Hi, I need a fixed-wing observation drone that we can rent to army training areas and border units. It's unarmed, catapult-launched, and comes with the catapult's first section, where the crew loads it. Hirers drop things and pack in the dark, so damaged parts must be quick to swap. Plan on 300 sets a year, at a factory cost under €12,000 without camera and radio.

Our flight approval is written for a span of 4.2 m and a take-off mass under 25 kg. It carries 5 kg of payload, camera included, and stays up for 6 hours at about 80 km/h. Our payloads run on 24 V. It must take a 3.8 g gust without bending and half as much again without breaking, and work from −20 to +45 °C. There is never a runway: it has to come down in a rough field, sinking no faster than 7 m/s. Two people should have it ready in 30 minutes, and no packed piece may be longer than 1.7 m, because that's what our vans take. For freight I've put the unfuelled aircraft with its camera plus the launcher section down at 29.9 kg.

The catapult's further sections, with the rubber cords, are a separate job and will be made to suit your rail. Count on a 2 kN pull and up to 7 g, with the rail pointing up somewhere between 10 and 20 degrees. The aircraft has to sit safely on the rail with its propulsion running until someone releases it.

---

## What the limits leave to work with

The design case is 23 kg at take-off, or 226 N. The wing has 0.94 m², so 80 km/h needs a lift coefficient of about 0.8. With an assumed lift-to-drag ratio of 15, drag is 15 N. That takes 15 × 22.2 / 0.65 = 510 W at the shaft, plus about 100 W for the generator.

## Choices settled by the van, the field and six hours

| Question | Option | At the brief's limits | Result |
|---|---|---|---|
| Energy | Battery | 0.61 kW × 6 h / 0.2 kWh/kg = 18 kg | Uses 18 of the 20 kg left beside the payload |
| | Petrol | 3.6 l, 2.7 kg | Chosen |
| Fuselage | One piece to the tail | 1.88 m | Too long for the van |
| | Pod with two booms | Pod 1.47 m | Chosen |
| Half wing | One piece | 1.94 m | Too long |
| | Panel and extension | 1.32 m and 0.79 m | Chosen |
| Propeller | Behind the pod | 482 mm fits between the booms | Stands where the parachute streams |
| | Nose | Clear of the parachute | Chosen; makes the nose heavy |
| Landing | Belly skid | Stalls near 18 m/s; camera hangs below the belly | Needs a strip |
| | Parachute and airbag | 6.5 m/s | Chosen |
| Skins | Glass-epoxy lay-up | 29 skins × 300 = 8,700 a year, perhaps an hour each | Lighter, but labour breaks the cost aim |
| | Formed polycarbonate (PC) | One heating cycle each | Chosen; heavier |

A single boom plugged into the pod would run through the rear bay, which the battery, parachute and rear payload need. PETG would form as easily as PC, but it softens near 70 °C, too close to a sunlit skin at 45 °C ambient.

## A wing that hangs on one bar

A 14 × 20 mm bar of 7075 aluminium crosses the pod and enters both wing spars, 174 mm deep. At 3.8 g half the lift, 429 N, acts about 0.8 m outboard of the pod's side. Less some 60 N·m for the wing's own weight, the bar carries 280 N·m: 280,000 / 933 mm³ = 300 MPa, against a yield near 500 MPa.

Where the bar ends, the 17.4 × 26.5 mm box spar works alone: 216,000 / 1,284 mm³ = 168 MPa. At 1.5 times the load it reaches about 252 MPa, close to 6061-T6's yield of about 260 MPa. An 8 mm tube sets each panel's incidence, and one M4 bolt keeps the panel on.

Two 5 mm aluminium side beams hold the bar and the launch lugs, so launch force reaches the wing without passing through plywood or skin.

## Paying for the heavy nose

The tail spar is solid stainless steel, 15 mm square and 1.0 kg. It shifts the balance aft by 1.0 × (1,660 − 840) / 23 = 36 mm, 16% of the mean chord. Payload is shared between the bay under the avionics tray and the rear bay. All of it in front would be out of trim. The gimbal's two M3 screws hold only the camera, so the tray has four M4 holes ahead of it for a further 1.4 kg. With 3.0 kg in the rear bay, the payload's centre lies at (0.6 × 606 + 1.4 × 457 + 3.0 × 1,076) / 5 = 846 mm, close to the aircraft's 840 mm. The belly panel is bonded, so the front share goes in through the camera's 100 mm opening, with the gimbal out. The gimbal's screws lie under the power board, which has to come off first.

## Held on the rail, then let go

The carriage runs on six acetal guides in the rail's side tracks. At 7 g the cradle pushes the two rear lugs with 23 × 7 × 9.81 / 2 = 790 N each. A strut against a keel lug holds the aircraft against engine thrust. A block on the rail lifts the strut's toe as the carriage starts, and the strut drops clear.

A hook holds the carriage's rear bar at the height of the hook's pivot, so the 2 kN pull doesn't turn it. Friction remains: 2,000 × 0.1 × 0.13 m = 26 N·m when greased. A pedal 70 mm ahead of the pivot would need about 370 N, and whoever trod on it would stand in the tail's path. A 3 m lanyard tied to the lever's eye, 0.26 m below the pivot, needs 100 N and is pulled from behind the tail. A detent pin blocks the lever during loading. It is drawn to the left by a 2 m lanyard, from behind the wing and outboard of the fin; a ball-lock pin would need a hand on its button.

## What each axis needs

| Axis | Need | Available |
|---|---|---|
| Propeller, direct on the crankshaft | Climb at 3 m/s: (226 × 3 + 334) / 0.6 = 1.7 kW | 2.5 kW at 7,000 rpm, 3.4 N·m; engine bearings take thrust |
| Each aileron | 0.3 × 1,055 Pa × 0.024 m² × 0.042 m = 0.32 N·m | 0.4 N·m rated, 1.1 peak |
| Elevator | 0.3 × 1,055 × 0.0206 × 0.048 = 0.31 N·m | Same servo |
| Parachute latch | 10 N × 0.2 × 0.022 m = 0.04 N·m | Same servo |
| Parachute hatch | 0.07 kg × 9.81 × 0.19 m = 0.13 N·m | Same servo |
| Camera tilt | 0.29 kg × 9.81 × 5 mm imbalance = 0.014 N·m | 0.06 N·m rated |
| Camera pan | Bearing friction | 0.1 N·m rated |

The 1,055 Pa is for 41.5 m/s, the propeller's pitch speed. Servo arms and horns are both 22 mm, so torque passes 1:1. The latch pin hangs plumb below its servo, so hatch pull doesn't turn it. Servo bearings and 3 mm ply ribs carry the link loads.

## Materials and processes

| Pieces | Material | Process and what it asks |
|---|---|---|
| Skins, covers | PC, about 1 mm on wing and tail, 1.6 mm on pod | Formed in female moulds, trimmed; split so that each lifts out |
| Ribs, frames, trays | Plywood, 3–5 mm | Laser cut; tabs and slots locate frames and trays, the spar carries the ribs |
| Spars, rail, legs | Aluminium 6061-T6 | Sawn profile; constant section |
| Beams, firewall, launcher plates | Aluminium 6061-T6 | Laser cut; flat |
| Wing bar | Aluminium 7075-T6 | Milled from plate, tapped from above, its compression side |
| Booms | Aluminium 5052-H32 | Two bent channels, welded |
| Ailerons, elevator | Cedar | Sawn; each keeps one profile along its length |
| Tail spar | Stainless steel 304 | Sawn bar |
| Tank | HDPE | Rotomoulded; rounded, even wall |
| Wing tips; spinner | ABS; PA6-GF30 | Injection moulded |
| Tail corners | Resin | Printed; hollow bend with sockets |
| Carriage guides; lock strut | Acetal; stainless steel 304 | Sawn; laser cut |
| Power board | FR4 | Etched and assembled |

Engine with generator, propeller, servos, gimbal, autopilot, radio, battery, parachute and airbag are bought. So are the launcher's two lanyards, which the model doesn't show.

## Leads and hoses that part with the airframe

The generator gives 150 W against 24 V × 2.6 A = 62 W. The 65 Wh battery takes over when the engine stops. Aileron leads part at the wing bar. The elevator lead parts there and again in the right boom. At the bar the elevator's and both ailerons' plugs differ only by coloured sleeves, which are no help in the dark, and the leads are long enough to be crossed, so each of the three must become a different type. Aerial cable and pitot hose part under the fuel hatch. Fuel hose and engine lead cross the firewall in separate grommets, and the tank vents low through the left flank.

## Building it and turning it round between hires

Frames, tank, side beams and wing bar go together first, then tray and engine, and the pod's flanks close round them. Wings and tail are bonded as units. The hatch catch is bonded while hooked on its pin, so it fits without adjustment. Every keel lug is bonded against one master cradle and strut; bonded against its own launcher's strut, it would tie the aircraft to that launcher. Struts and cradles still differ within their tolerances, so on some launchers the strut may not hold the aircraft against its engine.

In the field, eight M4 screws join wings, extensions and booms. The fuel hatch's four screws come out too, to connect the aerial cable and pitot hose, and the servo plugs at the wing bar are reached through the parachute hatch. A damaged panel is swapped whole. Servo covers sit in silicone and peel off.

## Check against the brief

| Target | Verdict |
|---|---|
| 300 a year | To be tested in a pilot batch |
| Under €12,000 | Not costed; formed skins, cut plywood and sawn profiles serve it, but the bought units have yet to be quoted |
| Span 4.2 m | Met, 4.20 m |
| Take-off under 25 kg | To be weighed; the estimate is 15.9 + 2.7 fuel + 4.4 further payload = 23.0 kg |
| Payload 5 kg | To be tested for balance, shared between both bays; what hangs under the tray must pass the camera's 100 mm opening |
| 6 h at 80 km/h | To be tested; 2.66 kg / (0.61 kW × 0.5 kg/kWh) = 8.7 h |
| 24 V | Missed in part: the camera has a 24 V lead, other payloads have none yet |
| 3.8 g, and 1.5 times that | To be tested; the spar's margin is thin |
| −20 to +45 °C | To be tested; over 40 K a wing skin shrinks 2.2 mm more than its spar, for which the glue must be worked out. The silencer lies about 9 mm above the PC belly, which needs a heat shield |
| Sink under 7 m/s | To be tested; at +45 °C √(2 × 226 / (1.11 × 12 m² × 0.8)) = 6.5 m/s |
| Ready in 30 minutes | To be tested |
| Packed pieces under 1.7 m | Met; the pod is longest at 1.47 m |
| 29.9 kg for freight | Missed: estimate 34.0 kg, from PC skins, trim mass and launcher |
| 2 kN and 7 g | Missed: the tow rope loads the carriage's 12 mm steel rod with 2,000 × 110 / 4 / 170 mm³ = 324 MPa, against a yield near 210 MPa, so the rod must be thicker; the rest is to be tested |
| Rail at 10–20° | Met, 14° |
| Safe on the rail, engine running | Missed until the strut is sure to hold on every launcher; strut, hook and pin are to provide it |
| Quick swaps | To be tested; wings, extensions and tail unbolt, but the camera comes out only after the power board, which must move clear of its screws |

Other weak spots: petrol can craze PC, so spills must be wiped off, and the skins round filler and vent still need a petrol-proof coating or another plastic. The fuel hatch's tapping screws will wear their PC ledges; machine screws in metal inserts have to replace them. Camera and fin tips hang below the belly, so the airbag's depth needs drop tests. The parachute must also be shown to clear the tailplane. Flutter is untested, and its speed has yet to be worked out.

To be done next; the model below has none of this yet, and 1, 2 and 4 hold up its release:

1. Work out how much longer than the hired struts the master strut must be for all of them to swing up ahead of the keel lug, and whether the launch lugs bear the carriage's knock across the gap this leaves.
2. Run 24 V leads to both payload bays, with generator lead and fuse to suit; 150 − 62 = 88 W is left. Only the generator may feed them; otherwise, once it stops or fails, they can blow the battery's 5 A fuse and leave the parachute latch without power.
3. Ask the buyer: can freight be booked at 34 kg, or is shedding 4.1 kg worth a dearer launcher or skins?
4. Thicken the tow rod, make the three servo plugs at the wing bar different types, shield the belly from the silencer, and make the other changes named above.

design.py (build123d, millimetres) builds the pieces and their assembly, and ends with product, the parts list, where each made piece names the folder of its shop programs. Part 1 of 3:

FILE: design.py
"""Twin-boom observation aircraft of 4.2 m span, on the loading section of its catapult."""
import math
from bisect import bisect
from functools import cache

from build123d import *

# Sizes are stations from the spinner's tip: x toward the left wing, y aft, z up. Rail and aircraft are pitched together.
PITCH = 14
BOND, SKIN_BOND, SEAM = 0.12, 0.18, 0.8  # glue line, and that under a skin; gap round covers
BUTT = SKIN_BOND / 2  # each of two skins that meet edge to edge ends short of their parting plane
CLEAR = {2.5: 2.9, 3: 3.4, 4: 4.5, 5: 5.5, 6: 6.6, 8: 9, 10: 11}  # ISO 273
COARSE = {2.5: 0.45, 3: 0.5, 4: 0.7, 5: 0.8, 6: 1, 8: 1.25, 10: 1.5}  # ISO 261

# Pod: y, half width, belly, crown, widest line, fullness above and below it
POD = [(136, 46, -47, 48, 0, 2, 2), (150, 54, -53, 63, 2, 2.2, 2.2), (175, 60, -57, 74, 6, 2.5, 2.5), (245, 72, -66, 93, 15, 2.7, 3),
       (330, 87, -79, 112, 25, 2.9, 3.2), (450, 101, -93, 125, 36, 3, 3.2), (560, 105, -98, 131, 44, 3, 3.2), (690, 105, -100, 132, 50, 3, 3.2),
       (790, 105, -97, 130, 54, 3, 3.2), (860, 105, -88, 127, 55, 3, 3.1), (940, 104, -72, 122, 55, 2.9, 2.9), (1020, 101, -65, 116, 54, 2.7, 2.6),
       (1100, 95, -60, 108, 50, 2.5, 2.5), (1200, 86, -52, 93, 42, 2.4, 2.5), (1300, 70, -41, 74, 32, 2.2, 2.3), (1380, 50, -27, 55, 22, 2, 2),
       (1435, 28, -10, 37, 15, 2, 2), (1460, 13, 1, 24, 12, 2, 2), (1467, 5, 7, 17, 12, 2, 2)]
POD_WALL, PANEL_T, LEDGE_T, SKIN_HOLE, PILOT, VENT_D = 1.6, 1.2, 5, 3.2, 2.4, 5
COWL_Y = (140, 245)
DECK_Z, BELLY_Z = 82, -82  # upper and lower edge of the flanks; the deck is the wing's chord plane
CENTRE_Y = 690
FUEL_HATCH_END, FUEL_HATCH_HALF, LEDGE_HALF, LEDGE_W = 790, 58, 66, 28
CHUTE_HATCH_Y, CHUTE_HATCH_HALF = (830, 1140), 55
CHUTE_AXIS, CHUTE_OPEN, CHUTE_ARM = (1172, 79), 85, 30
SPOKE_HALF, HATCH_STOP_R, HATCH_STOP = 5, 35, (7, 4, 10)  # across flats, thread, length
CATCH_Y, CATCH_AXIS, CATCH_OPEN, CATCH_PIN, CATCH_PLAY = 828, (0, 114), 60, (4, 8), 0.3  # the latch at the hatch's front edge
CHUTE_BAG, CHUTE_Y, BAY_PLAY, BAY_RAIL_Z, BAY_RAIL_H, BAY_TAB = (104, 158, 120), 1031, 1, 58, 20, 12
FIREWALL_Y, MAIN_FRAME_Y, REAR_FRAME_Y, TAIL_FRAME_Y = 388, 696, 941, 1211  # rear faces
FIREWALL_T, FRAME_T, TRAY_T, RIB_T = 3, 5, 4, 3
TRAY_Z, FLOOR_Z = 8, -36
BEAM_X, BEAM_T, BEAM_TABS = 90, 5, (15, 55)
LUG_Y, LUG_Z, LUG_D, LUG_LENGTH = (820, 915), 15, 10, 20
TANK, TANK_Z, TANK_SPIGOT, TANK_WALL, FILLER_Y = (150, REAR_FRAME_Y - FRAME_T - MAIN_FRAME_Y - 0.2, 118), 7, (96, 64), 2.5, 742  # 3.9 litres
GROMMETS, GROMMET_D, COMB_X, COMB_TOP = [(52, 62), (60, -12)], 14, (-63, -49, -35, -21, 21, 35, 49, 63), DECK_Z - 2
FUEL_OUTLET, BUNG_DEPTH, CLUNK, CLUNK_Y, BREATHER_X = (30, -8), 10, (14, 18), 890, 88
CHIN_INLET_HALF, CHIN_INLET_Y, ACCESS_D = 36, (156, 220), 8
ENGINE_BOLTS = [(x, z) for x in (-35, 35) for z in (-35, 35)]
CAMERA_Y, CAMERA_Z, CAMERA_R = 606, -88, 42
AUTOPILOT_AT, RADIO_AT, BATTERY_AT, UNIT_PITCH = (50, 460), (-50, 460), (0, 1160), 56
BOARD, BOARD_Y, BOARD_HOLES, BOARD_POST = (110, 80, 1.6), 600, (100, 70), 12
AIRBAG_Y, AIRBAG_BOLTS = (MAIN_FRAME_Y, 845), [(-30, -70), (30, -70)]
PAYLOAD_BOLTS = [(x, z) for x in (-66, 66) for z in (10, 45)]  # for payload cases on both sides of the parachute
TRAY_BOLTS = [(x, y) for x in (-20, 20) for y in (404, 510)]  # for payload under the tray, ahead of the camera
SWITCH_AT, SWITCH = (458, 38), (30, 13)
GILL = [(279, 24), (279, -40), (254, -38)]
STRIP, STRIP_SECTION = ((480, -5), (795, -15)), (5, 10, 1.5)
SIDE_PANEL_Y, SIDE_PANEL_Z, PORT_D = (515, 620), (85, 103), 12

# Wing: x, leading edge, trailing edge
ROOT_X, JOINT_X, TIP_X, HALF_SPAN = 156, 1457, 2046, 2100
TIP_ROOT, TIP_SPIGOT, TIP_PILOT, TIP_CORE_AT = TIP_X + SEAM, 16, 7, (880, 2)
TIP_CORE = [(-41, -2.6), (-24, -5.2), (0, -5.7), (30, -4.7), (60, -2.6), (74, -1.4), (74, 0.8), (60, 3.2), (46, 4), (44, 6.8), (30, 9), (0, 11.5),
            (-17, 10.9), (-19, 9), (-30, 7.3), (-41, 3)]  # its two steps leave pads for the screws
TIP_CORE_TAPER = [(-TIP_SPIGOT, 1, 1), (0, 0.99, 0.96), (14, 0.95, 0.85), (27, 0.86, 0.7), (39, 0.73, 0.5), (46, 0.58, 0.3), (50, 0.4, 0.16)]  # station, part of chord, of height
WING = [(ROOT_X, 742, 1016), (JOINT_X, 805, 1016), (TIP_X, 834, 976)]
UPPER, LOWER, SKIN, LOWER_SKIN = 0.115, -0.045, 1, 1.03  # heights as parts of the chord
ANHEDRAL = 1.2
# Root fairing: x, leading edge, trailing edge, height
FAIRING = [(45, 696, 1205, 34), (70, 696, 1186, 37), (92, 698, 1134, 36), (110, 711, 1086, 34), (126, 729, 1048, 33), (141, 739, 1025, 32), (156, 742, 1016, 31.5), (170, 743, 1015, 31.5)]
SPAR_Y, SPAR_Z, SPAR, JOINER, JOINER_END = 862, 7, (17.4, 26.5), (14, 20), 330
SPAR_PLAY, OUTER_SPAR_X = 0.3, (1310, 1760)
WING_BOLT_X, OUTER_BOLT_X = 185, 1440
JOINER_THREAD = (4, 10)  # blind, as the joiner's underside is in tension
DOWEL_AT, CABLE_WAYS = (950, 5), ((838, 7), (885, 7))
AILERON_X, AILERON_HINGE, AILERON_R = (850, 1420), (974, 3.3), 7.2
PROBE_X, PROBE_Z, ANTENNA_Y = 1007, 6, 822
SERVO, SERVO_LUGS, SERVO_ARM, LINK = (30, 13, 30), (-12, 26), 22, 59
SERVO_WELL, SERVO_LAP, SERVO_COVER_T = ((-36, 22), (-18, 32)), 4, 0.75  # from the shaft, along it and aft
END_PLAY, HORN_T, PIN_D, LINK_EYE = 0.6, 3, 3, 4.1

# Booms and tail
BOOM_X, BOOM_Y, BOOM_W, BOOM_H, BOOM_FLOOR, BOOM_T, BOOM_R = 338, (950, 1705), 25, (30, 20), -8, 1.5, 2.5
SOCKET_Y, SOCKET_WALL, SOCKET_PLAY, BOOM_BOLTS = (902, 1066), 2, 0.2, (975, 1050)
SOCKET_HALF = BOOM_W / 2 + SOCKET_PLAY + SOCKET_WALL
TAIL_Y, TAIL_Z, TAIL_HALF, TAIL_HEIGHT, CORNER_R, CORNER_WALL = (1618, 1796), 135, 255, 12.5, 55, 1.2
TAIL_SPAR_Y, TAIL_SPAR_W, TAIL_SPAR_HALF = 1660, 15, 284
ELEVATOR_HALF, ELEVATOR_HINGE, ELEVATOR_R = 215, (1748, 0), 6.8
FIN = [(66, 1664, 1807, 9), (-110, 1812, 1878, 4.5)]  # z, leading edge, trailing edge, half thickness
RIBS = {"Root rib": ROOT_X, "Inner boom rib": BOOM_X - SOCKET_HALF - RIB_T, "Outer boom rib": BOOM_X + SOCKET_HALF, "Middle rib": 600,
        "Servo rib": AILERON_X[0] - RIB_T, "Probe rib": PROBE_X + 6, "Aileron rib": 1215, "Hinge rib": AILERON_X[1], "Joint rib": JOINT_X - RIB_T - SEAM,
        "Extension root rib": JOINT_X, "Extension rib": OUTER_SPAR_X[1] - 10}  # inboard faces

# Propeller 19 x 14 in
PROP_D, PROP_PITCH, PROP_HUB, PROP_ANGLE, SHAFT_D = 482, 356, (101, 121), 50, 10
BLADE_ROOT, BLADE = 12, [(26, 15), (27, 12), (33, 9), (40, 7), (42, 5.5), (39, 4.5), (33, 3.6), (25, 2.8), (13, 1.5)]  # chord and thickness, evenly spaced
SPINNER = [(6.5, 2), (15, 15), (28, 40), (39, 70), (46.5, 100), (50, 124)]  # radius, station
SPINNER_WALL, BACKPLATE_END, BACKPLATE_WEB = 2.2, 136, 5

# Launcher. This is the catapult's loading section: the further sections with the rubber cords join the open end of the rail,
# and their tow rope hooks on the carriage's middle rod
RAIL_Y, RAIL_TOP, RAIL_H, RAIL_W, CORE_W, RAIL_FLANGE, RAIL_WALL, TRACK = (-55, 1060), -293, 99, 104, 60, 8, 3, 32
RAIL_BOTTOM, TRACK_Z = RAIL_TOP - RAIL_H, RAIL_TOP - RAIL_FLANGE - TRACK / 2
PLATE_T, HEAVY_T = 6, 12
LEG, LEG_WALL, LEG_SPLAY, LEG_PIVOT, LEG_LENGTH, LEG_HEAD = (60, 40), 2, 34, (54, -436), 598, 26
LEG_BOLTS, LEG_HOLES, FOOT_SCREW, FOOT_OUT, FOOT_LENGTH = (0, 50), (95, 165, 425), 545, 6, 110  # along the leg from its pivot
KNOBS = [(-165, -398), (-132, -444)]
POST, POST_Y, POST_TOP, POST_BOLTS, SOLE = (60, 30), 1100, -385, (20, 60), (200, 90)
CHEEK_BOLTS = [(995, -366), (1040, -366)]
SIDE_X, GUIDE_Y, GUIDE_LENGTH, GUIDE_PITCH, GUIDE_PLAY = 55, (680, 820, 1020), 80, 50, 0.3
ARM_X, ARM_T, GUIDE_R = 106.5, 8, 2
BAR_THREAD, ROD_THREAD, FOOT_THREAD, GUARD_THREAD = (8, 24), (6, 15), (8, 20), (5, 12)  # size, depth
GUARD_BOLTS = [(405, 11), (470, 11)]
BARS, BAR_D = [(905, -165), (905, -235), (965, -235)], 20
RODS, ROD_D = [(632, -214), (831, -214)], 12
STRUT_LENGTH, STRUT_HALF, STRUT_ANGLE, STRUT_OPEN, STRUT_TOE = 312, 8, 23, 9.1, (-72, -52)
LATCH_PIVOT, LATCH_OPEN, LEVER_DOWN, LEVER_AFT = (1085, -235), 7.6, 128, 48.7
LATCH_EYE = 8.2
SAFETY_AT, SAFETY_PIN, SAFETY_HOLE, LANYARD_EYE = (1095, -260), (8, 75), 8.5, (110, LEVER_AFT + 8)
BLOCK_W, BLOCK, BLOCK_BOLTS = 90, [(335, 0), (335, 2), (400, 22), (425, 22), (432, 26), (475, 26), (515, 10), (515, 0)], [(-17, 453), (17, 453)]

# The front feet stand on their rear edges
LEG_AT = [Pos(0, -LEG[1] / 2, 0) * Rot(0, 0, turn) * Pos(LEG_PIVOT[0], 0, LEG_PIVOT[1]) * Rot(0, -LEG_SPLAY, 0) for turn in (180, 0)]
FOOT = (LEG[0] - 2 * LEG_WALL - 0.4, LEG[1] - 2 * LEG_WALL - 0.4)
HEEL = (LEG_AT[1] * Pos(0, FOOT[1] / 2, -LEG_LENGTH - FOOT_OUT)).position
WORLD = Rot(-PITCH, 0, 0) * Pos(0, -HEEL.Y, -HEEL.Z)
POST_AT = Pos(0, POST_Y, POST_TOP) * Rot(PITCH, 0, 0)
POST_LENGTH = (WORLD * POST_AT).position.Z - PLATE_T
PANEL = {side: Pos(side * ROOT_X, 0, DECK_Z) * Rot(0, side * ANHEDRAL, 0) * Pos(-side * ROOT_X, 0, 0) for side in (-1, 1)}
LOW, HIGH, FAR = (Align.CENTER, Align.CENTER, Align.MIN), (Align.CENTER, Align.CENTER, Align.MAX), 2500
ABOVE, BELOW = (BUTT, FAR), (-FAR, -BUTT)


# ---------------------------------------------------------------- lofted bodies
def room(x=(-FAR, FAR), y=(-FAR, FAR), z=(-FAR, FAR)):
    return Solid.make_box(x[1] - x[0], y[1] - y[0], z[1] - z[0], Plane((x[0], y[0], z[0])))


def seat(point, out):
    return Plane(point, z_dir=out).location


def flipped(at):
    (x, y, z), (i, j, k) = at.position, at.z_axis.direction
    return seat((-x, y, z), (-i, j, k))


def skin_seat(body, start, toward):
    """The place where a line meets a skin, with z square to it."""
    point, normal = min(body.find_intersection_points(Axis(start, toward)), key=lambda hit: (hit[0] - Vector(start)).length)
    return seat(point, normal if normal.dot(Vector(toward)) < 0 else -normal)


def pod_row(y):
    """The pod's sizes at a station, on curves through the rows that never overshoot them."""
    rates = [[(v - u) / (b[0] - a[0]) for u, v in zip(a, b)] for a, b in zip(POD, POD[1:])]
    slopes = [rates[0], *([2 * p * q / (p + q) if p * q > 0 else 0 for p, q in zip(a, b)] for a, b in zip(rates, rates[1:])), rates[-1]]
    k = min(max(bisect([row[0] for row in POD], y) - 1, 0), len(POD) - 2)
    h = POD[k + 1][0] - POD[k][0]
    t = (y - POD[k][0]) / h
    return [(1 + 2 * t) * (1 - t) ** 2 * a + t * (1 - t) ** 2 * h * p + t * t * (3 - 2 * t) * b + t * t * (t - 1) * h * q
            for a, b, p, q in zip(POD[k], POD[k + 1], slopes[k], slopes[k + 1])][1:]


def pod_section(y, inset):
    half, belly, crown, mid, *fullness = pod_row(y)
    lean = [inset * math.hypot(1, b - a) for a, b in zip(pod_row(y - 0.5), pod_row(y + 0.5))]
    half, edges = half - lean[0], []
    for high, n in zip((crown - lean[2] - mid, belly + lean[1] - mid), fullness):
        rays = [(math.cos(k * math.pi / 16), math.sin(k * math.pi / 16)) for k in range(17)]
        points = [Vector(half * c / (r := (abs(c) ** n + abs(s) ** n) ** (1 / n)), y, mid + high * s / r) for c, s in rays]
        edges.append(Edge.make_spline(points, [Vector(0, 0, way * high * math.pi / 16) for way in (1, -1)], parameters=list(range(17)), scale=False))
    return Wire(edges)


@cache
def pod(inset=0):
    stations = [*range(210, 1401, 35), 1424, 1442, 1454, 1462] + [POD[-1][0] - max(inset, 0)] * (inset < 2)
    return Solid.make_loft([pod_section(y, inset) for y in stations if inset < 2 or y < 1000])


@cache
def nose(inset=0):
    return Solid.make_loft([pod_section(y, inset) for y in range(136, 266, 8)])


def aerofoil(lead, trail, height, inset=0):
    """One surface of a NACA four-digit section, as points from the leading edge aft."""
    def outer(u):
        s = u * u
        return Vector(lead + s * (trail - lead), 10 * abs(height) * (0.2969 * u - 0.126 * s - 0.3516 * s ** 2 + 0.2843 * s ** 3 - 0.1036 * s ** 4))

    def inner(u):
        along = (outer(u + 1e-5) - outer(u - 1e-5)).normalized()
        return outer(u) + Vector(along.Y, -along.X) * inset

    ends = []
    for out in (0, 1):
        within = 0.55
        for _ in range(30):
            u = (within + out) / 2
            within, out = (u, out) if inner(u).Y > 0 else (within, u)
        ends.append(out)
    points = [inner(ends[0] + (ends[1] - ends[0]) * k / 12) for k in range(13)]
    return [(p.X, math.copysign(p.Y, height) * (0 < k < 12)) for k, p in enumerate(points)]


def curve(plane, points):
    return Edge.make_spline([plane.from_local_coords(p) for p in points], parameters=list(range(len(points))))


def half_section(plane, *sizes):
    edge = curve(plane, aerofoil(*sizes))
    return Wire([edge, Edge.make_line(edge @ 1, edge @ 0)])


def full_section(plane, lead, trail, upper, lower, inset=0):
    top, bottom = aerofoil(lead, trail, upper, inset), aerofoil(lead, trail, lower, inset)
    if inset and upper != -lower:  # a cambered room has blunt ends
        top, bottom = curve(plane, top[1:]), curve(plane, bottom[:0:-1])
        return Wire([top, Edge.make_line(top @ 1, bottom @ 0), bottom, Edge.make_line(bottom @ 1, top @ 0)])
    return Wire([curve(plane, top), curve(plane, bottom[::-1])])


def between(a, b, at):
    return [u + (v - u) * (at - a[0]) / (b[0] - a[0]) for u, v in zip(a[1:], b[1:])]


def wing_sizes(x, surface, panel=0):
    lead, trail = between(WING[panel], WING[panel + 1], x)
    return lead, trail, surface * (trail - lead)


@cache
def wing(surface, panel=0, inset=0):
    return Solid.make_loft([half_section(Plane.YZ.offset(x), *wing_sizes(x, surface, panel), inset) for x in (WING[panel][0] - 20, WING[panel + 1][0] + 20)], True)


@cache
def fairing(surface, inset=0):
    sweeps = [0, *(math.hypot(1, (b[1] - a[1]) / (b[0] - a[0])) - 1 for a, b in zip(FAIRING, FAIRING[2:])), 0]
    return Solid.make_loft([half_section(Plane((x, 0, DECK_Z), (0, 1, 0), (1, 0, 0)), lead + 1.5 * inset * sweep, trail, high * surface / UPPER, inset)
                            for (x, lead, trail, high), sweep in zip(FAIRING, sweeps)])


@cache
def centre_body(inset=0):
    back = pod(inset) & room(y=(CENTRE_Y - 15, FAR), z=(DECK_Z, FAR))
    return back.solid().fuse(fairing(UPPER, inset), fairing(UPPER, inset).mirror(Plane.YZ)).solid()


@cache
def tailplane(side, inset=0):
    return Solid.extrude(Face(half_section(Plane.YZ.offset(-TAIL_HALF - 20), *TAIL_Y, side * TAIL_HEIGHT, inset)), (2 * TAIL_HALF + 40, 0, 0))


def level(z, x=0):
    return Plane((x, 0, z), (0, 1, 0), (0, 0, -1))


@cache
def fin(side, inset=0):
    rows = [(z, *between(*FIN, z)) for z in (FIN[0][0] + 15, FIN[1][0] - 15)]
    return Solid.make_loft([half_section(level(z), lead, trail, side * high, inset) for z, lead, trail, high in rows], True)


@cache
def skin_screws():
    """Seats of the screws in the skins."""
    down = lambda body, spots: [skin_seat(body, (x, y, 300), (0, 0, -1)) for x, y in spots]
    return {"cowl": [skin_seat(nose(), (x, COWL_Y[1] - 9, z), (-x, 0, 15 - z)) for x in (-100, 100) for z in (95, -95)],
            "cover": down(pod(), [(0, COWL_Y[1] + 6), (-45, CENTRE_Y - 8), (45, CENTRE_Y - 8)]),
            "hatch": down(pod(), [(x * (FUEL_HATCH_HALF - 7), y) for x in (-1, 1) for y in (CENTRE_Y + 8, FUEL_HATCH_END - 8)]),
            "panel": [skin_seat(pod(-PANEL_T), (-200, y, sum(SIDE_PANEL_Z) / 2), (1, 0, 0)) for y in (SIDE_PANEL_Y[0] + 9, SIDE_PANEL_Y[1] - 9)],
            "tip": down(wing(UPPER, 1), [(TIP_X - 8, 858), (TIP_X - 8, 930)])}


# ---------------------------------------------------------------- sketches and plain pieces
def outline(points, radius=0):
    with BuildSketch() as sketch:
        turn = sum(a[0] * b[1] - a[1] * b[0] for a, b in zip(points, [*points[1:], points[0]]))
        Polygon(*(points if turn > 0 else points[::-1]), align=None)
        if radius:
            fillet(sketch.vertices(), radius)
    return sketch.sketch


def window(u, v, radius=0):
    return outline([(u[0], v[0]), (u[1], v[0]), (u[1], v[1]), (u[0], v[1])], radius)


def pad(at, wide, high, radius=0):
    return window((at[0] - wide / 2, at[0] + wide / 2), (at[1] - high / 2, at[1] + high / 2), radius)


def disc(at, d):
    return Face(Wire.make_circle(d / 2, Plane((*at, 0))))


def symmetric(points):
    return [*points, *((-x, y) for x, y in reversed(points))]


def plate(thickness, shapes, cuts=(), holes=()):
    """A flat piece: shapes, less cut-outs, less holes as (diameter, places)."""
    with BuildPart() as piece:
        with BuildSketch():
            for shape in shapes:
                add(shape)
            for cut in cuts:
                add(cut, mode=Mode.SUBTRACT)
            for d, places in holes:
                with Locations(*places):
                    Circle(d / 2, mode=Mode.SUBTRACT)
        extrude(amount=thickness, dir=(0, 0, 1))
    return piece.part


def shell(outer, inner, keep, cuts=(), plane=Plane.XY, holes=()):
    """A skin: a body less its room, trimmed, with cut-outs seen along a plane's normal and holes as (diameter, seats)."""
    with BuildPart() as piece:
        add(outer & keep)
        add(inner, mode=Mode.SUBTRACT)
        for cut in cuts:
            extrude(plane * cut, amount=300, both=True, mode=Mode.SUBTRACT)
        for d, seats in holes:
            with Locations(*seats):
                Cylinder(d / 2, 24, mode=Mode.SUBTRACT)
    return piece.part


def opposite(part):
    with BuildPart() as piece:
        add(part)
        mirror(about=Plane.YZ, mode=Mode.REPLACE)
    return piece.part


def tube(d, bore, length):
    return plate(length, [disc((0, 0), d)], holes=[(bore, [(0, 0)])])


# ---------------------------------------------------------------- pod
def inlet():
    with BuildSketch() as sketch:
        with BuildLine(mode=Mode.PRIVATE):
            middle = ThreePointArc((-22, 55), (0, 60), (22, 55))
        SlotArc(middle, 12)
    return sketch.sketch


def chin_inlet():  # cools the crankcase and the silencer
    return window((-CHIN_INLET_HALF, CHIN_INLET_HALF), CHIN_INLET_Y, 8)


def make_cowl():
    with BuildPart() as piece:
        add(shell(nose(), nose(POD_WALL), room(y=(COWL_Y[0], COWL_Y[1] - SEAM)), [inlet()], Plane.XZ, [(SKIN_HOLE, skin_screws()["cowl"])]))
        extrude(chin_inlet(), amount=100, dir=DOWN, mode=Mode.SUBTRACT)
    return piece.part


def make_nose_ring():
    return shell(nose(POD_WALL + SKIN_BOND), nose(POD_WALL + SKIN_BOND + LEDGE_T), room(y=(COWL_Y[1] - 16, COWL_Y[1] + 11)), holes=[(PILOT, skin_screws()["cowl"] + skin_screws()["cover"][:1])])


def flank_cuts(side):
    cuts = [outline(GILL, 3), pad((SPAR_Y, DECK_Z + 2), JOINER[0] + 8, 20, 3), *(disc((y, LUG_Z), LUG_D + 7) for y in LUG_Y)]
    return cuts + [pad(SWITCH_AT, *SWITCH, 6)] * (side < 0)


@cache
def breather():
    return skin_seat(pod(), (BREATHER_X, FILLER_Y, -300), UP)


def flank_holes(side):  # for the battery's screws and the tank's vent hose
    return [(ACCESS_D, [skin_seat(pod(), (side * UNIT_PITCH / 2, BATTERY_AT[1], -300), UP)])] + [(VENT_D, [breather()])] * (side > 0)


def flank(side):
    return shell(pod(), pod(POD_WALL), room(sorted((side * BUTT, side * FAR)), (COWL_Y[1], FAR), (BELLY_Z + SKIN_BOND, DECK_Z - BUTT)), flank_cuts(side), Plane.YZ, flank_holes(side))


def make_right_fuselage_shell():
    return flank(-1)


def make_left_fuselage_shell():
    return flank(1)


@cache
def vents():
    return [skin_seat(pod(), (-30, y, 300), (0, 0, -1)) for y in (490, 872)]


def make_front_cover():
    return shell(pod(), pod(POD_WALL), room(y=(COWL_Y[1], CENTRE_Y - SEAM), z=(DECK_Z + SEAM, FAR)), holes=cover_holes())


def cover_holes():
    return [(SKIN_HOLE, skin_screws()["cover"]), (SKIN_HOLE, skin_screws()["panel"]), (VENT_D, vents()[:1]), (PORT_D, [service_port()])]


def service_port():  # for the ground cable
    return skin_seat(pod(), (-200, sum(SIDE_PANEL_Y) / 2, sum(SIDE_PANEL_Z) / 2), (1, 0, 0))


def make_service_panel():
    return shell(pod(-PANEL_T), pod(-0.05), room((-FAR, 0), SIDE_PANEL_Y, SIDE_PANEL_Z), holes=[(SKIN_HOLE, skin_screws()["panel"])])


def make_panel_doubler():  # takes the service panel's screws
    keep = room((-FAR, 0), SIDE_PANEL_Y, (DECK_Z + 1, SIDE_PANEL_Z[1]))
    return shell(pod(POD_WALL + SKIN_BOND), pod(POD_WALL + SKIN_BOND + LEDGE_T), keep, holes=doubler_holes())


def doubler_holes():
    return [(PILOT, skin_screws()["panel"]), (PORT_D, [service_port()])]


def centre_cuts():
    fuel, chute = FUEL_HATCH_HALF + SEAM, CHUTE_HATCH_HALF + SEAM
    return [window((-fuel, fuel), (CENTRE_Y - 10, FUEL_HATCH_END + SEAM), 2.2), window((-chute, chute), (CHUTE_HATCH_Y[0] - SEAM, CHUTE_HATCH_Y[1] + 2.5 * SEAM), 2.2)]


def make_centre_section():
    return shell(centre_body(), centre_body(POD_WALL), room((SEAM - ROOT_X, ROOT_X - SEAM), (CENTRE_Y, FAR), (DECK_Z + BUTT, FAR)), centre_cuts())


def make_left_root_fairing():
    return shell(fairing(LOWER), fairing(LOWER, POD_WALL), room((max(row[1] for row in POD) + 0.2, ROOT_X - SEAM), z=(-FAR, DECK_Z - BUTT)))


def make_right_root_fairing():
    return opposite(make_left_root_fairing())


def make_fuel_hatch():
    return shell(pod(), pod(POD_WALL), room((-FUEL_HATCH_HALF, FUEL_HATCH_HALF), (CENTRE_Y, FUEL_HATCH_END), (DECK_Z, FAR)), holes=[(SKIN_HOLE, skin_screws()["hatch"])])


def ledge_screws(front):
    return [at for at in skin_screws()["hatch"] + skin_screws()["cover"][1:] if (at.position.Y < FILLER_Y) == front]


def ledge(y, front):
    return shell(pod(POD_WALL + SKIN_BOND), pod(POD_WALL + SKIN_BOND + LEDGE_T), room((-LEDGE_HALF, LEDGE_HALF), (y - LEDGE_W / 2, y + LEDGE_W / 2), (DECK_Z, FAR)), holes=[(PILOT, ledge_screws(front))])


def make_front_ledge():
    return ledge(CENTRE_Y, True)


def make_rear_ledge():
    return ledge(FUEL_HATCH_END - LEDGE_W / 2, False)


def make_parachute_hatch():
    return shell(pod(), pod(POD_WALL), room((-CHUTE_HATCH_HALF, CHUTE_HATCH_HALF), CHUTE_HATCH_Y, (DECK_Z, FAR)), holes=[(VENT_D, vents()[1:])])


def camera_cut():
    return disc((0, CAMERA_Y), 2 * CAMERA_R + 16)


def make_belly_panel():  # the gap ahead of it lets out exhaust and cooling air
    return shell(pod(), pod(POD_WALL), room(y=(FIREWALL_Y - FIREWALL_T, MAIN_FRAME_Y), z=(-FAR, BELLY_Z)), [camera_cut()])


def make_airbag_cover():  # the sole of the airbag
    return shell(pod(), pod(POD_WALL), room(y=(MAIN_FRAME_Y + SEAM, FAR), z=(-FAR, BELLY_Z - 0.3)))


def frame_outline(y, thickness):
    """The smaller of the pod's sections at a frame's two faces."""
    return min((Plane.XZ.offset(-at).to_local_coords(Face(pod_section(at, POD_WALL + SKIN_BOND))) for at in (y - thickness, y)), key=lambda face: face.area)


def tab_slots(z, xs):
    return [pad((x, z + TRAY_T / 2), 20.2, TRAY_T + 0.2) for x in xs]


def tank_frame_cuts():
    return [pad((0, TANK_Z), TANK_SPIGOT[0] + 0.4, TANK_SPIGOT[1] + 0.4, 10), *(pad((s * (BEAM_X + BEAM_T / 2), z), BEAM_T + 0.2, 20.2) for s in (-1, 1) for z in BEAM_TABS)]


BAY_HALF, BAY_END = CHUTE_BAG[0] / 2 + BAY_PLAY, CHUTE_Y + CHUTE_BAG[1] / 2 + BAY_PLAY


def rail_slots():
    return [pad((s * (BAY_HALF + RIB_T / 2), BAY_RAIL_Z), RIB_T + 0.6, BAY_TAB + 0.4) for s in SIDES]


def make_firewall():
    return plate(FIREWALL_T, [frame_outline(FIREWALL_Y, FIREWALL_T)], tab_slots(TRAY_Z, (-65, 65)), [(CLEAR[5], ENGINE_BOLTS), (GROMMET_D, GROMMETS)])


def make_main_frame():
    return plate(FRAME_T, [frame_outline(MAIN_FRAME_Y, FRAME_T)], [*tank_frame_cuts(), *tab_slots(TRAY_Z, (-65, 65)), window((-120, 120), (DECK_Z - 2, 150))],
                 [(CLEAR[4], AIRBAG_BOLTS), (16, [(0, -68)])])


def make_rear_frame():  # its crown is the parachute hatch's stop
    shoulders = [window(sorted((s * 25, s * 120)), (DECK_Z - 2, 150)) for s in (-1, 1)]
    return plate(FRAME_T, [frame_outline(REAR_FRAME_Y, FRAME_T)], [*tank_frame_cuts(), *tab_slots(FLOOR_Z, (-20, 20)), *rail_slots(), *shoulders], [(CLEAR[4], PAYLOAD_BOLTS)])


def make_tail_frame():
    return plate(FRAME_T, [frame_outline(TAIL_FRAME_Y, FRAME_T)], [*tab_slots(FLOOR_Z, (-20, 20)), *rail_slots(), window((-120, 120), (DECK_Z - 2, 150)), pad((0, 15), 100, 56, 20), pad((-RIB_T / 2, 66), RIB_T + 0.6, 16.2)],
                 [(CLEAR[4], PAYLOAD_BOLTS)])


def make_cable_comb():  # each lead is tied to a finger
    fingers = [shape for x in COMB_X for shape in (pad((x, -14), 5, 24), pad((x, -24), 9, 4))]
    return plate(TRAY_T, [window((-70, 70), (-8, 0)), *fingers])


def make_grommet(wall, bore, rim):
    with BuildPart() as piece:
        add(turned((rim, -2, 0), (GROMMET_D, 0, wall), (rim, wall, wall + 2)))
        Cylinder(bore / 2, 20, mode=Mode.SUBTRACT)
    return piece.part


def unit_holes(at, across=False):
    return [(at[0] + s * UNIT_PITCH / 2 * across, at[1] + s * UNIT_PITCH / 2 * (not across)) for s in (-1, 1)]


def board_holes(y=0):
    return [(i * BOARD_HOLES[0] / 2, y + j * BOARD_HOLES[1] / 2) for i in (-1, 1) for j in (-1, 1)]


def make_avionics_tray():
    tabs = [window((x - 10, x + 10), (FIREWALL_Y - FIREWALL_T, MAIN_FRAME_Y)) for x in (-65, 65)]
    screws = [*unit_holes(AUTOPILOT_AT), *unit_holes(RADIO_AT), *unit_holes((0, CAMERA_Y)), *board_holes(BOARD_Y)]
    return plate(TRAY_T, [window((-85, 85), (FIREWALL_Y, MAIN_FRAME_Y - FRAME_T)), *tabs], [window((-51, 51), (655, 720), 8), pad((0, 535), 60, 30, 8)], [(CLEAR[3], screws), (CLEAR[4], TRAY_BOLTS)])


def make_parachute_floor():
    tabs = [window((x - 10, x + 10), (REAR_FRAME_Y - FRAME_T, TAIL_FRAME_Y)) for x in (-20, 20)]
    return plate(TRAY_T, [window((-44, 44), (REAR_FRAME_Y, TAIL_FRAME_Y - FRAME_T)), *tabs], holes=[(CLEAR[3], unit_holes(BATTERY_AT, True))])


def make_bay_rail():  # keeps the parachute under its hatch
    bar = window((REAR_FRAME_Y, TAIL_FRAME_Y - FRAME_T), (-BAY_RAIL_H / 2, BAY_RAIL_H / 2))
    return plate(RIB_T, [bar, window((REAR_FRAME_Y - FRAME_T, TAIL_FRAME_Y), (-BAY_TAB / 2, BAY_TAB / 2))], [pad((BAY_END + FRAME_T / 2, 0), FRAME_T + 0.4, BAY_TAB + 0.4)])


def make_bay_stop():  # takes the parachute's push at the launch
    return plate(FRAME_T, [pad((0, 0), 2 * BAY_HALF, BAY_RAIL_H), pad((0, 0), 2 * (BAY_HALF + RIB_T), BAY_TAB)])


def make_side_beam():  # carries the wing joiner and the launch lugs
    front, rear, top = MAIN_FRAME_Y, REAR_FRAME_Y - FRAME_T, DECK_Z + SPAR_Z + JOINER[1] / 2
    web = outline([(front, -2), (rear, -2), (rear, 75), (895, top + 9), (825, top + 9), (785, 75), (front, 75)])
    tabs = [window((front - FRAME_T, rear + FRAME_T), (z - 10, z + 10)) for z in BEAM_TABS]
    slot = window((SPAR_Y - JOINER[0] / 2 - BOND, SPAR_Y + JOINER[0] / 2 + BOND), (top - JOINER[1] - SPAR_PLAY, top + BOND))
    return plate(BEAM_T, [web, *tabs], [slot, window((712, 795), (14, 60), 12), window((835, 905), (32, 60), 12)], [(8.2, [(y, LUG_Z) for y in LUG_Y]), (GROMMET_D, [(y, DECK_Z + z) for y, z in CABLE_WAYS])])


def make_wing_joiner():
    def edge(z):
        return [(p.X, p.Z) for s, x in ((-1, JOINER_END), (-1, ROOT_X), (1, ROOT_X), (1, JOINER_END)) for p in [(PANEL[s] * Pos(s * x, 0, SPAR_Z + z)).position]]

    with BuildPart() as piece:
        extrude(outline(edge(-JOINER[1] / 2) + edge(JOINER[1] / 2)[::-1]), JOINER[0])
        chamfer([e for e in piece.edges().filter_by(Axis.Z) if abs(e.center().X) > ROOT_X + 10], 2)
        with Locations(*joiner_holes()):
            add(tapped(*JOINER_THREAD), mode=Mode.SUBTRACT)
    return piece.part


def joiner_holes():
    return [across(SPAR_Y + JOINER[0] / 2).inverse() * PANEL[s] * Pos(s * WING_BOLT_X, SPAR_Y, SPAR_Z + JOINER[1] / 2) for s in (-1, 1)]


def tank_body(inset=0):
    with BuildPart() as body:
        Box(*(size - 2 * inset for size in TANK))
        fillet(body.edges(), 20 - inset)
        with BuildPart() as spigots:
            Box(TANK_SPIGOT[0] - 2 * inset, TANK[1] + 32 - 2 * inset, TANK_SPIGOT[1] - 2 * inset)
            fillet(spigots.edges(), 10 - inset)
        if inset:
            fillet([edge for face in body.faces() for wire in face.inner_wires() for edge in wire.edges()], inset)
    return body.part


TANK_Y = (MAIN_FRAME_Y + REAR_FRAME_Y - FRAME_T) / 2
TANK_PORTS = [(24, seat((0, FILLER_Y - TANK_Y, TANK[2] / 2), (0, 0, 1))), (10, seat((FUEL_OUTLET[0], -TANK[1] / 2 - 16, FUEL_OUTLET[1] - TANK_Z), (0, -1, 0)))]


def make_fuel_tank():  # its ends sit in the two frames
    return shell(tank_body(), tank_body(TANK_WALL), room(), holes=[(d, [at]) for d, at in TANK_PORTS])


def keel_line(stations, x, z, inset):
    return [(y, skin_seat(pod(inset), (x, y, z), (0, 0, -z)).position.Z) for y in stations]


def make_hatch_arm():  # a gooseneck on the servo's arm
    y, z = CHUTE_AXIS
    top = keel_line(range(CHUTE_HATCH_Y[1] - 64, CHUTE_HATCH_Y[1] - 3, 20), 7, 300, POD_WALL + SKIN_BOND)
    neck = (disc(CHUTE_AXIS, 104) - disc(CHUTE_AXIS, 88)) & outline([(y - 60, top[-1][1] - 4), (y, top[-1][1] - 4), CHUTE_AXIS, polar(CHUTE_AXIS, 70, CHUTE_ARM - 90), (y - 60, z - 60)])
    spoke = Pos(y, z) * Rot(0, 0, CHUTE_ARM) * window((-SPOKE_HALF, SPOKE_HALF), (-51, SPOKE_HALF), 2)
    return plate(HORN_T, [neck, outline([*top, (top[-1][0], top[-1][1] - 2), (top[-1][0] - 4, top[-1][1] - 8), (top[0][0], top[0][1] - 6)]), spoke],
                 holes=[(CLEAR[2.5], [CHUTE_AXIS, polar(CHUTE_AXIS, SERVO_ARM, CHUTE_ARM - 90)])])


def servo_cut(at):
    return [pad((at[0] + sum(SERVO_LUGS) / 2, at[1]), SERVO[0] + 0.4, SERVO[1] + 0.4)], [(CLEAR[2.5], [(at[0] + lug, at[1]) for lug in SERVO_LUGS])]


def hatch_stop_at():
    """Where the hatch arm's spoke lands, once the airstream has the open hatch."""
    spoke = CHUTE_ARM - 90 - CHUTE_OPEN
    return polar(polar(CHUTE_AXIS, HATCH_STOP_R, spoke), SPOKE_HALF + HATCH_STOP[0] / 2, spoke - 90)


def make_servo_plate():
    (y, z), (cuts, holes) = CHUTE_AXIS, servo_cut(CHUTE_AXIS)
    return plate(RIB_T, [window((y - 43, TAIL_FRAME_Y - FRAME_T), (52, z + 10)), window((y, TAIL_FRAME_Y), (58, 74))], cuts, [*holes, (CLEAR[4], [hatch_stop_at()])])


def make_latch_frame():  # hangs the latch's servo under the centre section
    low = CATCH_AXIS[1] - 13
    return plate(RIB_T, [frame_outline(CATCH_Y, RIB_T) & outline(symmetric([(34, low), (LEDGE_HALF, low + 10), (LEDGE_HALF, 150)]))], *servo_cut(CATCH_AXIS))


CATCH_FACE = CATCH_Y + END_PLAY + 2 * HORN_T + 1.5


def make_hatch_catch():  # hooks under the latch pin, plumb below the servo's shaft, so its pull doesn't turn the servo
    z, r = CATCH_AXIS[1] - SERVO_ARM, CATCH_PIN[0] / 2
    seat_z, bar = z - r - CATCH_PLAY, CATCH_AXIS[1] + 3
    hook = outline([(-40, 150), (-40, bar), (-16, bar - 3), (-11, seat_z - 6), (6, seat_z - 6), (6, seat_z - 2), (2, seat_z), (-r - 1.5, seat_z), (-r - 1.5, bar - 3), (40, bar), (40, 150)], 1)
    return plate(HORN_T, [frame_outline(CATCH_FACE, HORN_T) & hook])


def polar(at, radius, angle):
    return at[0] + radius * math.cos(math.radians(angle)), at[1] + radius * math.sin(math.radians(angle))


def make_keel_lug():  # the lock strut bears on it against the engine's thrust
    top = keel_line(range(905, 986, 10), 0, -300, -0.05)
    roof = polar(polar(RODS[0], STRUT_LENGTH, STRUT_ANGLE), STRUT_HALF, STRUT_ANGLE + 90)[1] + 0.05
    return plate(PLATE_T, [outline([*top, (top[-1][0], top[-1][1] - 3), (932, -101), (905, -101)])], [disc(RODS[0], 2 * STRUT_LENGTH + 0.4) & window((RODS[0][0], FAR), (-FAR, roof))])


def make_rub_strip():
    return plate(round(math.dist(*STRIP)), [pad((0, 0), *STRIP_SECTION)])


def make_power_board():
    return plate(BOARD[2], [pad((0, 0), *BOARD[:2])], holes=[(3.2, board_holes())])


# ---------------------------------------------------------------- wing and tailplane
def servo_axis(hinge):
    """The servo lies a link's length ahead of the hinge, on the section's middle line."""
    return hinge[0] - math.sqrt(LINK ** 2 - hinge[1] ** 2), 2 * hinge[1]


def servo_well(x, hinge, lap=0):
    return [(at + low - lap, at + high + lap) for at, (low, high) in zip((x, servo_axis(hinge)[0]), SERVO_WELL)]


def arm_slot(x, hinge):
    return pad((x + 3.5, servo_axis(hinge)[0]), 7, 26, 2.2)

def control_cuts(span, hinge, lower):
    return [window(span, (hinge[0] - 4, hinge[0] + 70), 2.2)] + [window(*servo_well(span[0], hinge), 4)] * lower


COVER_FACES = (-SKIN_BOND - SERVO_COVER_T, -SKIN_BOND)


def make_left_servo_cover():  # bedded in silicone, which peels off to change the servo
    return shell(*(wing(LOWER, 0, inset) for inset in COVER_FACES), room(*servo_well(AILERON_X[0], AILERON_HINGE, SERVO_LAP), BELOW), [arm_slot(AILERON_X[0], AILERON_HINGE)])


def make_right_servo_cover():
    return opposite(make_left_servo_cover())


def make_tail_servo_cover():
    return shell(*(tailplane(-1, inset) for inset in COVER_FACES), room(*servo_well(-ELEVATOR_HALF, ELEVATOR_HINGE, SERVO_LAP), BELOW), [arm_slot(-ELEVATOR_HALF, ELEVATOR_HINGE)])


def wing_cuts(surface, side):
    half, y = SOCKET_HALF + 0.2, SOCKET_Y[0]
    flank_line = [(half - 3.5, y - 3), (half - 1.2, y + 8), (half, y + 25)] if surface > 0 else [(half, y - 3)]
    cuts = [outline([(BOOM_X + x, y) for x, y in symmetric([*flank_line, (half, SOCKET_Y[1])])], 2.2), *control_cuts(AILERON_X, AILERON_HINGE, surface < 0)]
    cuts.append(disc((WING_BOLT_X if surface > 0 else OUTER_BOLT_X, SPAR_Y), 9))
    if surface > 0 and side > 0:
        cuts.append(pad((PROBE_X, wing_sizes(PROBE_X, UPPER)[0]), 9, 16, 2.2))
    if surface < 0 and side < 0:
        cuts.append(disc((AILERON_X[1] - 8, ANTENNA_Y), 10))
    return cuts


def wing_skin(surface, side):
    skin = shell(wing(surface), wing(surface, 0, SKIN if surface > 0 else LOWER_SKIN), room((ROOT_X, JOINT_X - SEAM), z=ABOVE if surface > 0 else BELOW), wing_cuts(surface, side))
    return skin if side > 0 else opposite(skin)


def make_left_wing_upper_skin():
    return wing_skin(UPPER, 1)


def make_left_wing_lower_skin():
    return wing_skin(LOWER, 1)


def make_right_wing_upper_skin():
    return wing_skin(UPPER, -1)


def make_right_wing_lower_skin():
    return wing_skin(LOWER, -1)


def make_left_extension_upper_skin():
    return shell(wing(UPPER, 1), wing(UPPER, 1, SKIN), room((JOINT_X, TIP_X), z=ABOVE), holes=[(SKIN_HOLE, skin_screws()["tip"])])


def make_left_extension_lower_skin():
    return shell(wing(LOWER, 1), wing(LOWER, 1, SKIN), room((JOINT_X, TIP_X), z=BELOW))


def make_right_extension_upper_skin():
    return opposite(make_left_extension_upper_skin())


def make_right_extension_lower_skin():
    return opposite(make_left_extension_lower_skin())


def tip_body():
    sections = []
    for angle in (0, 15, 30, 45, 58, 70, 80):
        out = math.sin(math.radians(angle)) / math.sin(math.radians(80))
        x, size = TIP_ROOT + (HALF_SPAN - TIP_ROOT) * out, math.cos(math.radians(angle)) * (1 - 0.1 * out)
        lead, trail, high = wing_sizes(x, UPPER, 1)
        lost = (trail - lead) * (1 - size ** 0.5)
        sections.append(full_section(Plane.YZ.offset(x), lead + 0.35 * lost, trail - 0.65 * lost, high * size, high * size * LOWER / UPPER))
    return Solid.make_loft(sections)


def tip_blank():
    """The tip as moulded: hollow, with a spigot that goes into the wing."""
    lead, trail, high = wing_sizes(TIP_X, UPPER, 1)
    with BuildPart() as piece:
        add(tip_body())
        spigot = Solid.make_loft([full_section(Plane.YZ.offset(TIP_ROOT - back), lead, trail, high, high * LOWER / UPPER, SKIN + SKIN_BOND + back / 90) for back in (0, TIP_SPIGOT)], True)
        add(spigot.split(Plane((TIP_ROOT, trail - 17, 0), z_dir=(0.02, -1, 0))))
        add(Solid.make_loft([(Plane.YZ.offset(TIP_ROOT + out) * Pos(*TIP_CORE_AT) * outline([(y * wide, z * deep) for y, z in TIP_CORE])).wire() for out, wide, deep in TIP_CORE_TAPER], True), mode=Mode.SUBTRACT)
    return piece.part


def make_left_wing_tip():
    with BuildPart() as piece:
        add(tip_blank())
        with Locations(*skin_screws()["tip"]):
            add(drilled(PILOT, TIP_PILOT), mode=Mode.SUBTRACT)
    return piece.part


def make_right_wing_tip():
    return opposite(make_left_wing_tip())


def rib_outline(lead, trail, high, below, inset=SKIN + SKIN_BOND, end=None, under=0):
    with BuildSketch() as sketch:
        for height, more in ((high, 0), (high * below, under)):
            add(Face(half_section(Plane.XY, lead, trail, height, inset + more)))
        add(window((end or trail - 18 * inset, FAR), (-50, 50)), mode=Mode.SUBTRACT)
    return sketch.sketch


def make_rib(name):
    x = RIBS[name] + RIB_T
    panel = int(x > JOINT_X)
    shape = rib_outline(*wing_sizes(x, UPPER, panel), LOWER / UPPER, end=AILERON_HINGE[0] - 14 if AILERON_X[0] < x < AILERON_X[1] else None, under=0 if panel else 1.5 * (LOWER_SKIN - SKIN))
    cuts, holes = servo_cut(servo_axis(AILERON_HINGE)) if name == "Servo rib" else ([], [])
    cuts.append(pad((SPAR_Y, SPAR_Z), *(size + 2 * BOND for size in (JOINER if panel else SPAR))))
    holes += [(14, CABLE_WAYS)] * (x < AILERON_X[1]) + [(PIN_D + 0.2, [AILERON_HINGE])] * (name in ("Servo rib", "Hinge rib")) + [(8.1, [DOWEL_AT])] * (name in ("Root rib", "Inner boom rib"))
    return plate(RIB_T, [shape], cuts, holes)


def make_centre_rib():
    return plate(FRAME_T, [rib_outline(*wing_sizes(ROOT_X, UPPER), LOWER / UPPER, POD_WALL + SKIN_BOND)], [pad((SPAR_Y, SPAR_Z), JOINER[0] + 2 * BOND, JOINER[1] + 0.4)], [(14, CABLE_WAYS), (8.3, [DOWEL_AT])])


def box_section(outside, inside):
    return pad((0, 0), *outside, 0.5) - pad((0, 0), *inside, 0.4)


def spar(x, outside, inside, bolts, d):
    """A box along the span, with upright holes through the flange on one side."""
    with BuildPart() as piece:
        extrude(Plane.YZ.offset(x[0]) * box_section(outside, inside), amount=x[1] - x[0], dir=(1, 0, 0))
        for at, side in bolts:
            with Locations((at, 0, side * outside[1] / 2)):
                Cylinder(d / 2, 12, mode=Mode.SUBTRACT)
    return piece.part


SPAR_BORE, OUTER_SPAR_BORE = (JOINER[0] + SPAR_PLAY, JOINER[1] + SPAR_PLAY), (JOINER[0] - 3, JOINER[1] - 6)


def make_wing_spar():
    return spar((ROOT_X, JOINT_X - SEAM), SPAR, SPAR_BORE, [(WING_BOLT_X, 1), (OUTER_BOLT_X, -1)], CLEAR[4])


def make_extension_spar():
    return spar(OUTER_SPAR_X, JOINER, OUTER_SPAR_BORE, [(OUTER_BOLT_X, -1)], 4)


DOWEL_X = (ROOT_X - 16, RIBS["Inner boom rib"] + RIB_T - 0.3)


def make_incidence_pin():
    return tube(8, 5, DOWEL_X[1] - DOWEL_X[0])


def make_aileron_web():  # closes the wing ahead of the aileron
    return plate(RIB_T, [window((0, AILERON_X[1] - AILERON_X[0]), (-3.8, 11.6))])


def control_section(radius, chord, drop):
    """Round nose about the hinge, straight flanks to a trailing edge of 1."""
    slope, opening = math.degrees(math.atan2(-drop, chord)), math.degrees(math.acos((radius - 0.5) / math.hypot(chord, drop)))
    top, bottom = polar((0, 0), radius, slope + opening), polar((0, 0), radius, slope - opening)
    with BuildSketch() as sketch:
        with BuildLine():
            ThreePointArc(top, (-radius, 0), bottom)
            Polyline(bottom, (chord, -drop - 0.5), (chord, -drop + 0.5), top)
        make_face()
    return sketch.sketch


AILERON = (AILERON_R, WING[0][2] - AILERON_HINGE[0], AILERON_HINGE[1])
ELEVATOR = (ELEVATOR_R, TAIL_Y[1] - ELEVATOR_HINGE[0], ELEVATOR_HINGE[1])
PIN_LENGTH, PIN_DEPTH = 24, 22


def control_surface(section, span):
    length = span - 2 * END_PLAY - HORN_T
    with BuildPart() as piece:
        extrude(control_section(*section), length, dir=(0, 0, 1))
        with Locations(Rot(180, 0, 0), (0, 0, length)):
            add(drilled(PIN_D + 0.1, PIN_DEPTH), mode=Mode.SUBTRACT)
    return piece.part


def make_aileron():
    return control_surface(AILERON, AILERON_X[1] - AILERON_X[0])


def make_elevator():
    return control_surface(ELEVATOR, 2 * ELEVATOR_HALF)


def horn(section):
    """The control surface's end rib with its lever."""
    lever = outline([(2, 0), (16, 0), (4, -SERVO_ARM), (-3, -SERVO_ARM + 1), (2, -11)])
    return plate(HORN_T, [control_section(*section), lever, disc((0, -SERVO_ARM), 9)], [window((section[1] - 6, FAR), (-20, 20))], [(PIN_D + 0.1, [(0, 0)]), (2.5, [(0, -SERVO_ARM)])])


def make_aileron_horn():
    return horn(AILERON)


def make_elevator_horn():
    return horn(ELEVATOR)


def make_pushrod():
    return plate(2, [window((0, LINK), (-2.5, 2.5)), disc((0, 0), 9), disc((LINK, 0), 9)], holes=[(LINK_EYE, [(0, 0), (LINK, 0)])])


def tail_cuts(side):
    return control_cuts((-ELEVATOR_HALF, ELEVATOR_HALF), ELEVATOR_HINGE, side < 0)


def make_tailplane_upper_skin():
    return shell(tailplane(1), tailplane(1, SKIN), room((-TAIL_HALF, TAIL_HALF), z=ABOVE), tail_cuts(1))


def make_tailplane_lower_skin():
    return shell(tailplane(-1), tailplane(-1, SKIN), room((-TAIL_HALF, TAIL_HALF), z=BELOW), tail_cuts(-1))


def tail_spar_section(gap=0):
    return pad((TAIL_SPAR_Y, 0), TAIL_SPAR_W + 2 * gap, TAIL_SPAR_W + 2 * gap, gap)


def make_tail_hinge_rib():
    cuts, holes = servo_cut(servo_axis(ELEVATOR_HINGE))
    return plate(RIB_T, [rib_outline(*TAIL_Y, TAIL_HEIGHT, -1)], [*cuts, tail_spar_section(BOND)], [*holes, (PIN_D + 0.2, [ELEVATOR_HINGE])])


def make_tail_rib():
    return plate(RIB_T, [rib_outline(*TAIL_Y, TAIL_HEIGHT, -1, end=ELEVATOR_HINGE[0] - 10)], [tail_spar_section(BOND)])


def make_tail_spar():  # solid steel, as it also trims the aircraft against its engine
    return plate(2 * TAIL_SPAR_HALF, [pad((0, 0), TAIL_SPAR_W, TAIL_SPAR_W)])


def corner_body(inset):
    """The bend from the tailplane down into a fin."""
    x, z = BOOM_X - CORNER_R, TAIL_Z - CORNER_R
    rows = [(Plane((at, 0, TAIL_Z), (0, 1, 0), (1, 0, 0)), 0) for at in (TAIL_HALF + BOND + 2 * inset, x - 13)]
    for angle in range(0, 91, 15):
        s, c = math.sin(math.radians(angle)), math.cos(math.radians(angle))
        rows.append((Plane((x + CORNER_R * s, 0, z + CORNER_R * c), (0, 1, 0), (c, 0, -s)), (angle / 105) ** 2))
    rows.append((level(FIN[0][0] + BOND + 2 * inset, BOOM_X), 1))
    sizes = [between((0, *TAIL_Y, TAIL_HEIGHT), (1, *FIN[0][1:]), part) for _, part in rows]
    return Solid.make_loft([full_section(plane, lead, trail, high, -high, inset) for (plane, _), (lead, trail, high) in zip(rows, sizes)])


BOOM_AT = {side: PANEL[side] * Pos(side * BOOM_X, 0, BOOM_FLOOR) for side in (-1, 1)}
BOOM_TAPER = math.degrees(math.atan2((BOOM_H[0] - BOOM_H[1]) / 2, BOOM_Y[1] - BOOM_Y[0]))
TAIL_WAY_Y, TAIL_SOCKET = 1700, 1.8
TAIL_BOLT = seat((-BOOM_W / 2 - TAIL_SOCKET, 1649, 6.5), (-1, 0, 0))


def boom_envelope(rows):
    """A loft round the left boom through (station, gap)."""
    faces = []
    for y, gap in rows:
        high = between(*zip(BOOM_Y, BOOM_H), y)[0]
        faces.append(BOOM_AT[1] * across(y) * pad((0, high / 2), BOOM_W + 2 * gap, high + 2 * gap, max(BOOM_R + BOOM_T + gap, 1)))
    return Solid.make_loft([face.wire() for face in faces], True)


def fin_outline(z, depth):
    """What fits inside the swept fin from z down over depth."""
    (_, trail, _), (lead, _, high) = between(*FIN, z), between(*FIN, z - depth)
    return rib_outline(lead, trail, high, -1)


def make_left_tail_corner():
    top, mouth = FIN[0][0], BOOM_Y[1] - 62
    spigot = [(z, *between(*FIN, z)) for z in (top + 1, top - 14)]
    with BuildPart() as piece:
        add(corner_body(0))
        add(corner_body(CORNER_WALL), mode=Mode.SUBTRACT)
        add(Solid.make_loft([full_section(level(z, BOOM_X), lead + 0.5, trail - 5, high, -high, SKIN + SKIN_BOND) for z, lead, trail, high in spigot], True))
        extrude(Plane.XY.offset(top + 5) * outline([(BOOM_X + x, FIN[0][1] + y) for x, y in symmetric([(2.6, 22), (5.6, 46), (5, 70), (1.4, 108)])], 1), amount=20, dir=(0, 0, -1), mode=Mode.SUBTRACT)
        add(boom_envelope([(mouth, TAIL_SOCKET), (BOOM_Y[1] + 2, TAIL_SOCKET), (BOOM_Y[1] + 40, -7.5)]))
        add(boom_envelope([(mouth - 1, 0.15), (BOOM_Y[1] + 0.3, 0.15)]), mode=Mode.SUBTRACT)
        add(room((BOOM_X - 6, BOOM_X + 4), (BOOM_Y[1] - 1, BOOM_Y[1] + 24), (75, 96)), mode=Mode.SUBTRACT)
        spar_mouth = along(TAIL_HALF + BOND) * Pos(0, TAIL_Z)
        extrude(spar_mouth * tail_spar_section(4), amount=TAIL_SPAR_HALF - TAIL_HALF, dir=LEFT)
        extrude(spar_mouth * tail_spar_section(BOND), amount=TAIL_SPAR_HALF - TAIL_HALF + 1, dir=LEFT, mode=Mode.SUBTRACT)
        with Locations(BOOM_AT[1] * TAIL_BOLT):
            Cylinder(CLEAR[3] / 2, 3 * BOOM_W, mode=Mode.SUBTRACT)
        extrude(Plane.YZ.offset(TAIL_HALF) * pad((TAIL_WAY_Y, TAIL_Z), 44, 13, 6), amount=5, dir=(1, 0, 0), mode=Mode.SUBTRACT)
    return piece.part


def make_right_tail_corner():
    return opposite(make_left_tail_corner())


def make_fin_left_skin():
    return shell(fin(1), fin(1, SKIN), room(ABOVE, z=(FIN[1][0], FIN[0][0])))


def make_fin_right_skin():
    return opposite(make_fin_left_skin())


def make_fin_tip_rib():
    return plate(RIB_T, [fin_outline(FIN[1][0] + RIB_T, RIB_T)])


def boom_half(bolts):
    with BuildPart() as piece:
        section = pad((0, BOOM_H[0]), BOOM_W, 2 * BOOM_H[0], BOOM_R + BOOM_T) - pad((0, BOOM_H[0]), BOOM_W - 2 * BOOM_T, 2 * (BOOM_H[0] - BOOM_T), BOOM_R)
        extrude(across(BOOM_Y[0]) * section, amount=BOOM_Y[1] - BOOM_Y[0], dir=(0, 1, 0))
        split(bisect_by=Plane(Pos(0, BOOM_Y[0], BOOM_H[0] / 2) * Rot(-BOOM_TAPER, 0, 0)), keep=Keep.BOTTOM)
        if bolts:
            with Locations(*((0, y, 0) for y in bolts)):
                Cylinder(CLEAR[4] / 2, 4 * BOOM_T, mode=Mode.SUBTRACT)
            with Locations(TAIL_BOLT):
                Cylinder(CLEAR[3] / 2, 3 * BOOM_W, mode=Mode.SUBTRACT)
    return piece.part


def make_boom_lower_half():
    return boom_half(BOOM_BOLTS)


def make_boom_upper_half():
    return boom_half(())


def make_boom_nut_plate():
    return plate(PLATE_T, [window((-7, 7), (BOOM_BOLTS[0] - 12, BOOM_BOLTS[1] + 12), 3)], holes=[(4, [(0, y) for y in BOOM_BOLTS])])


def socket_section():
    outer, inner = (pad((0, BOOM_H[0] / 2), BOOM_W + 2 * gap, BOOM_H[0] + 2 * gap, BOOM_R + BOOM_T + gap) for gap in (SOCKET_PLAY + SOCKET_WALL, SOCKET_PLAY))
    return outer - inner


def make_boom_fairing():
    with BuildPart() as piece:
        extrude(across(SOCKET_Y[0]) * socket_section(), amount=SOCKET_Y[1] - SOCKET_Y[0], dir=(0, 1, 0))
        with Locations(*((0, y, 0) for y in BOOM_BOLTS)):
            Cylinder(CLEAR[4] / 2, 4 * SOCKET_WALL, mode=Mode.SUBTRACT)
    return piece.part


# ---------------------------------------------------------------- spinner (about z, which points aft)
def spinner_body(profile):
    with BuildPart() as body:
        with BuildSketch(Plane.XZ):
            with BuildLine():
                Spline(*profile)
                Polyline(profile[-1], (0, profile[-1][1]), (0, profile[0][1]), profile[0])
            make_face()
        revolve()
    return body.part
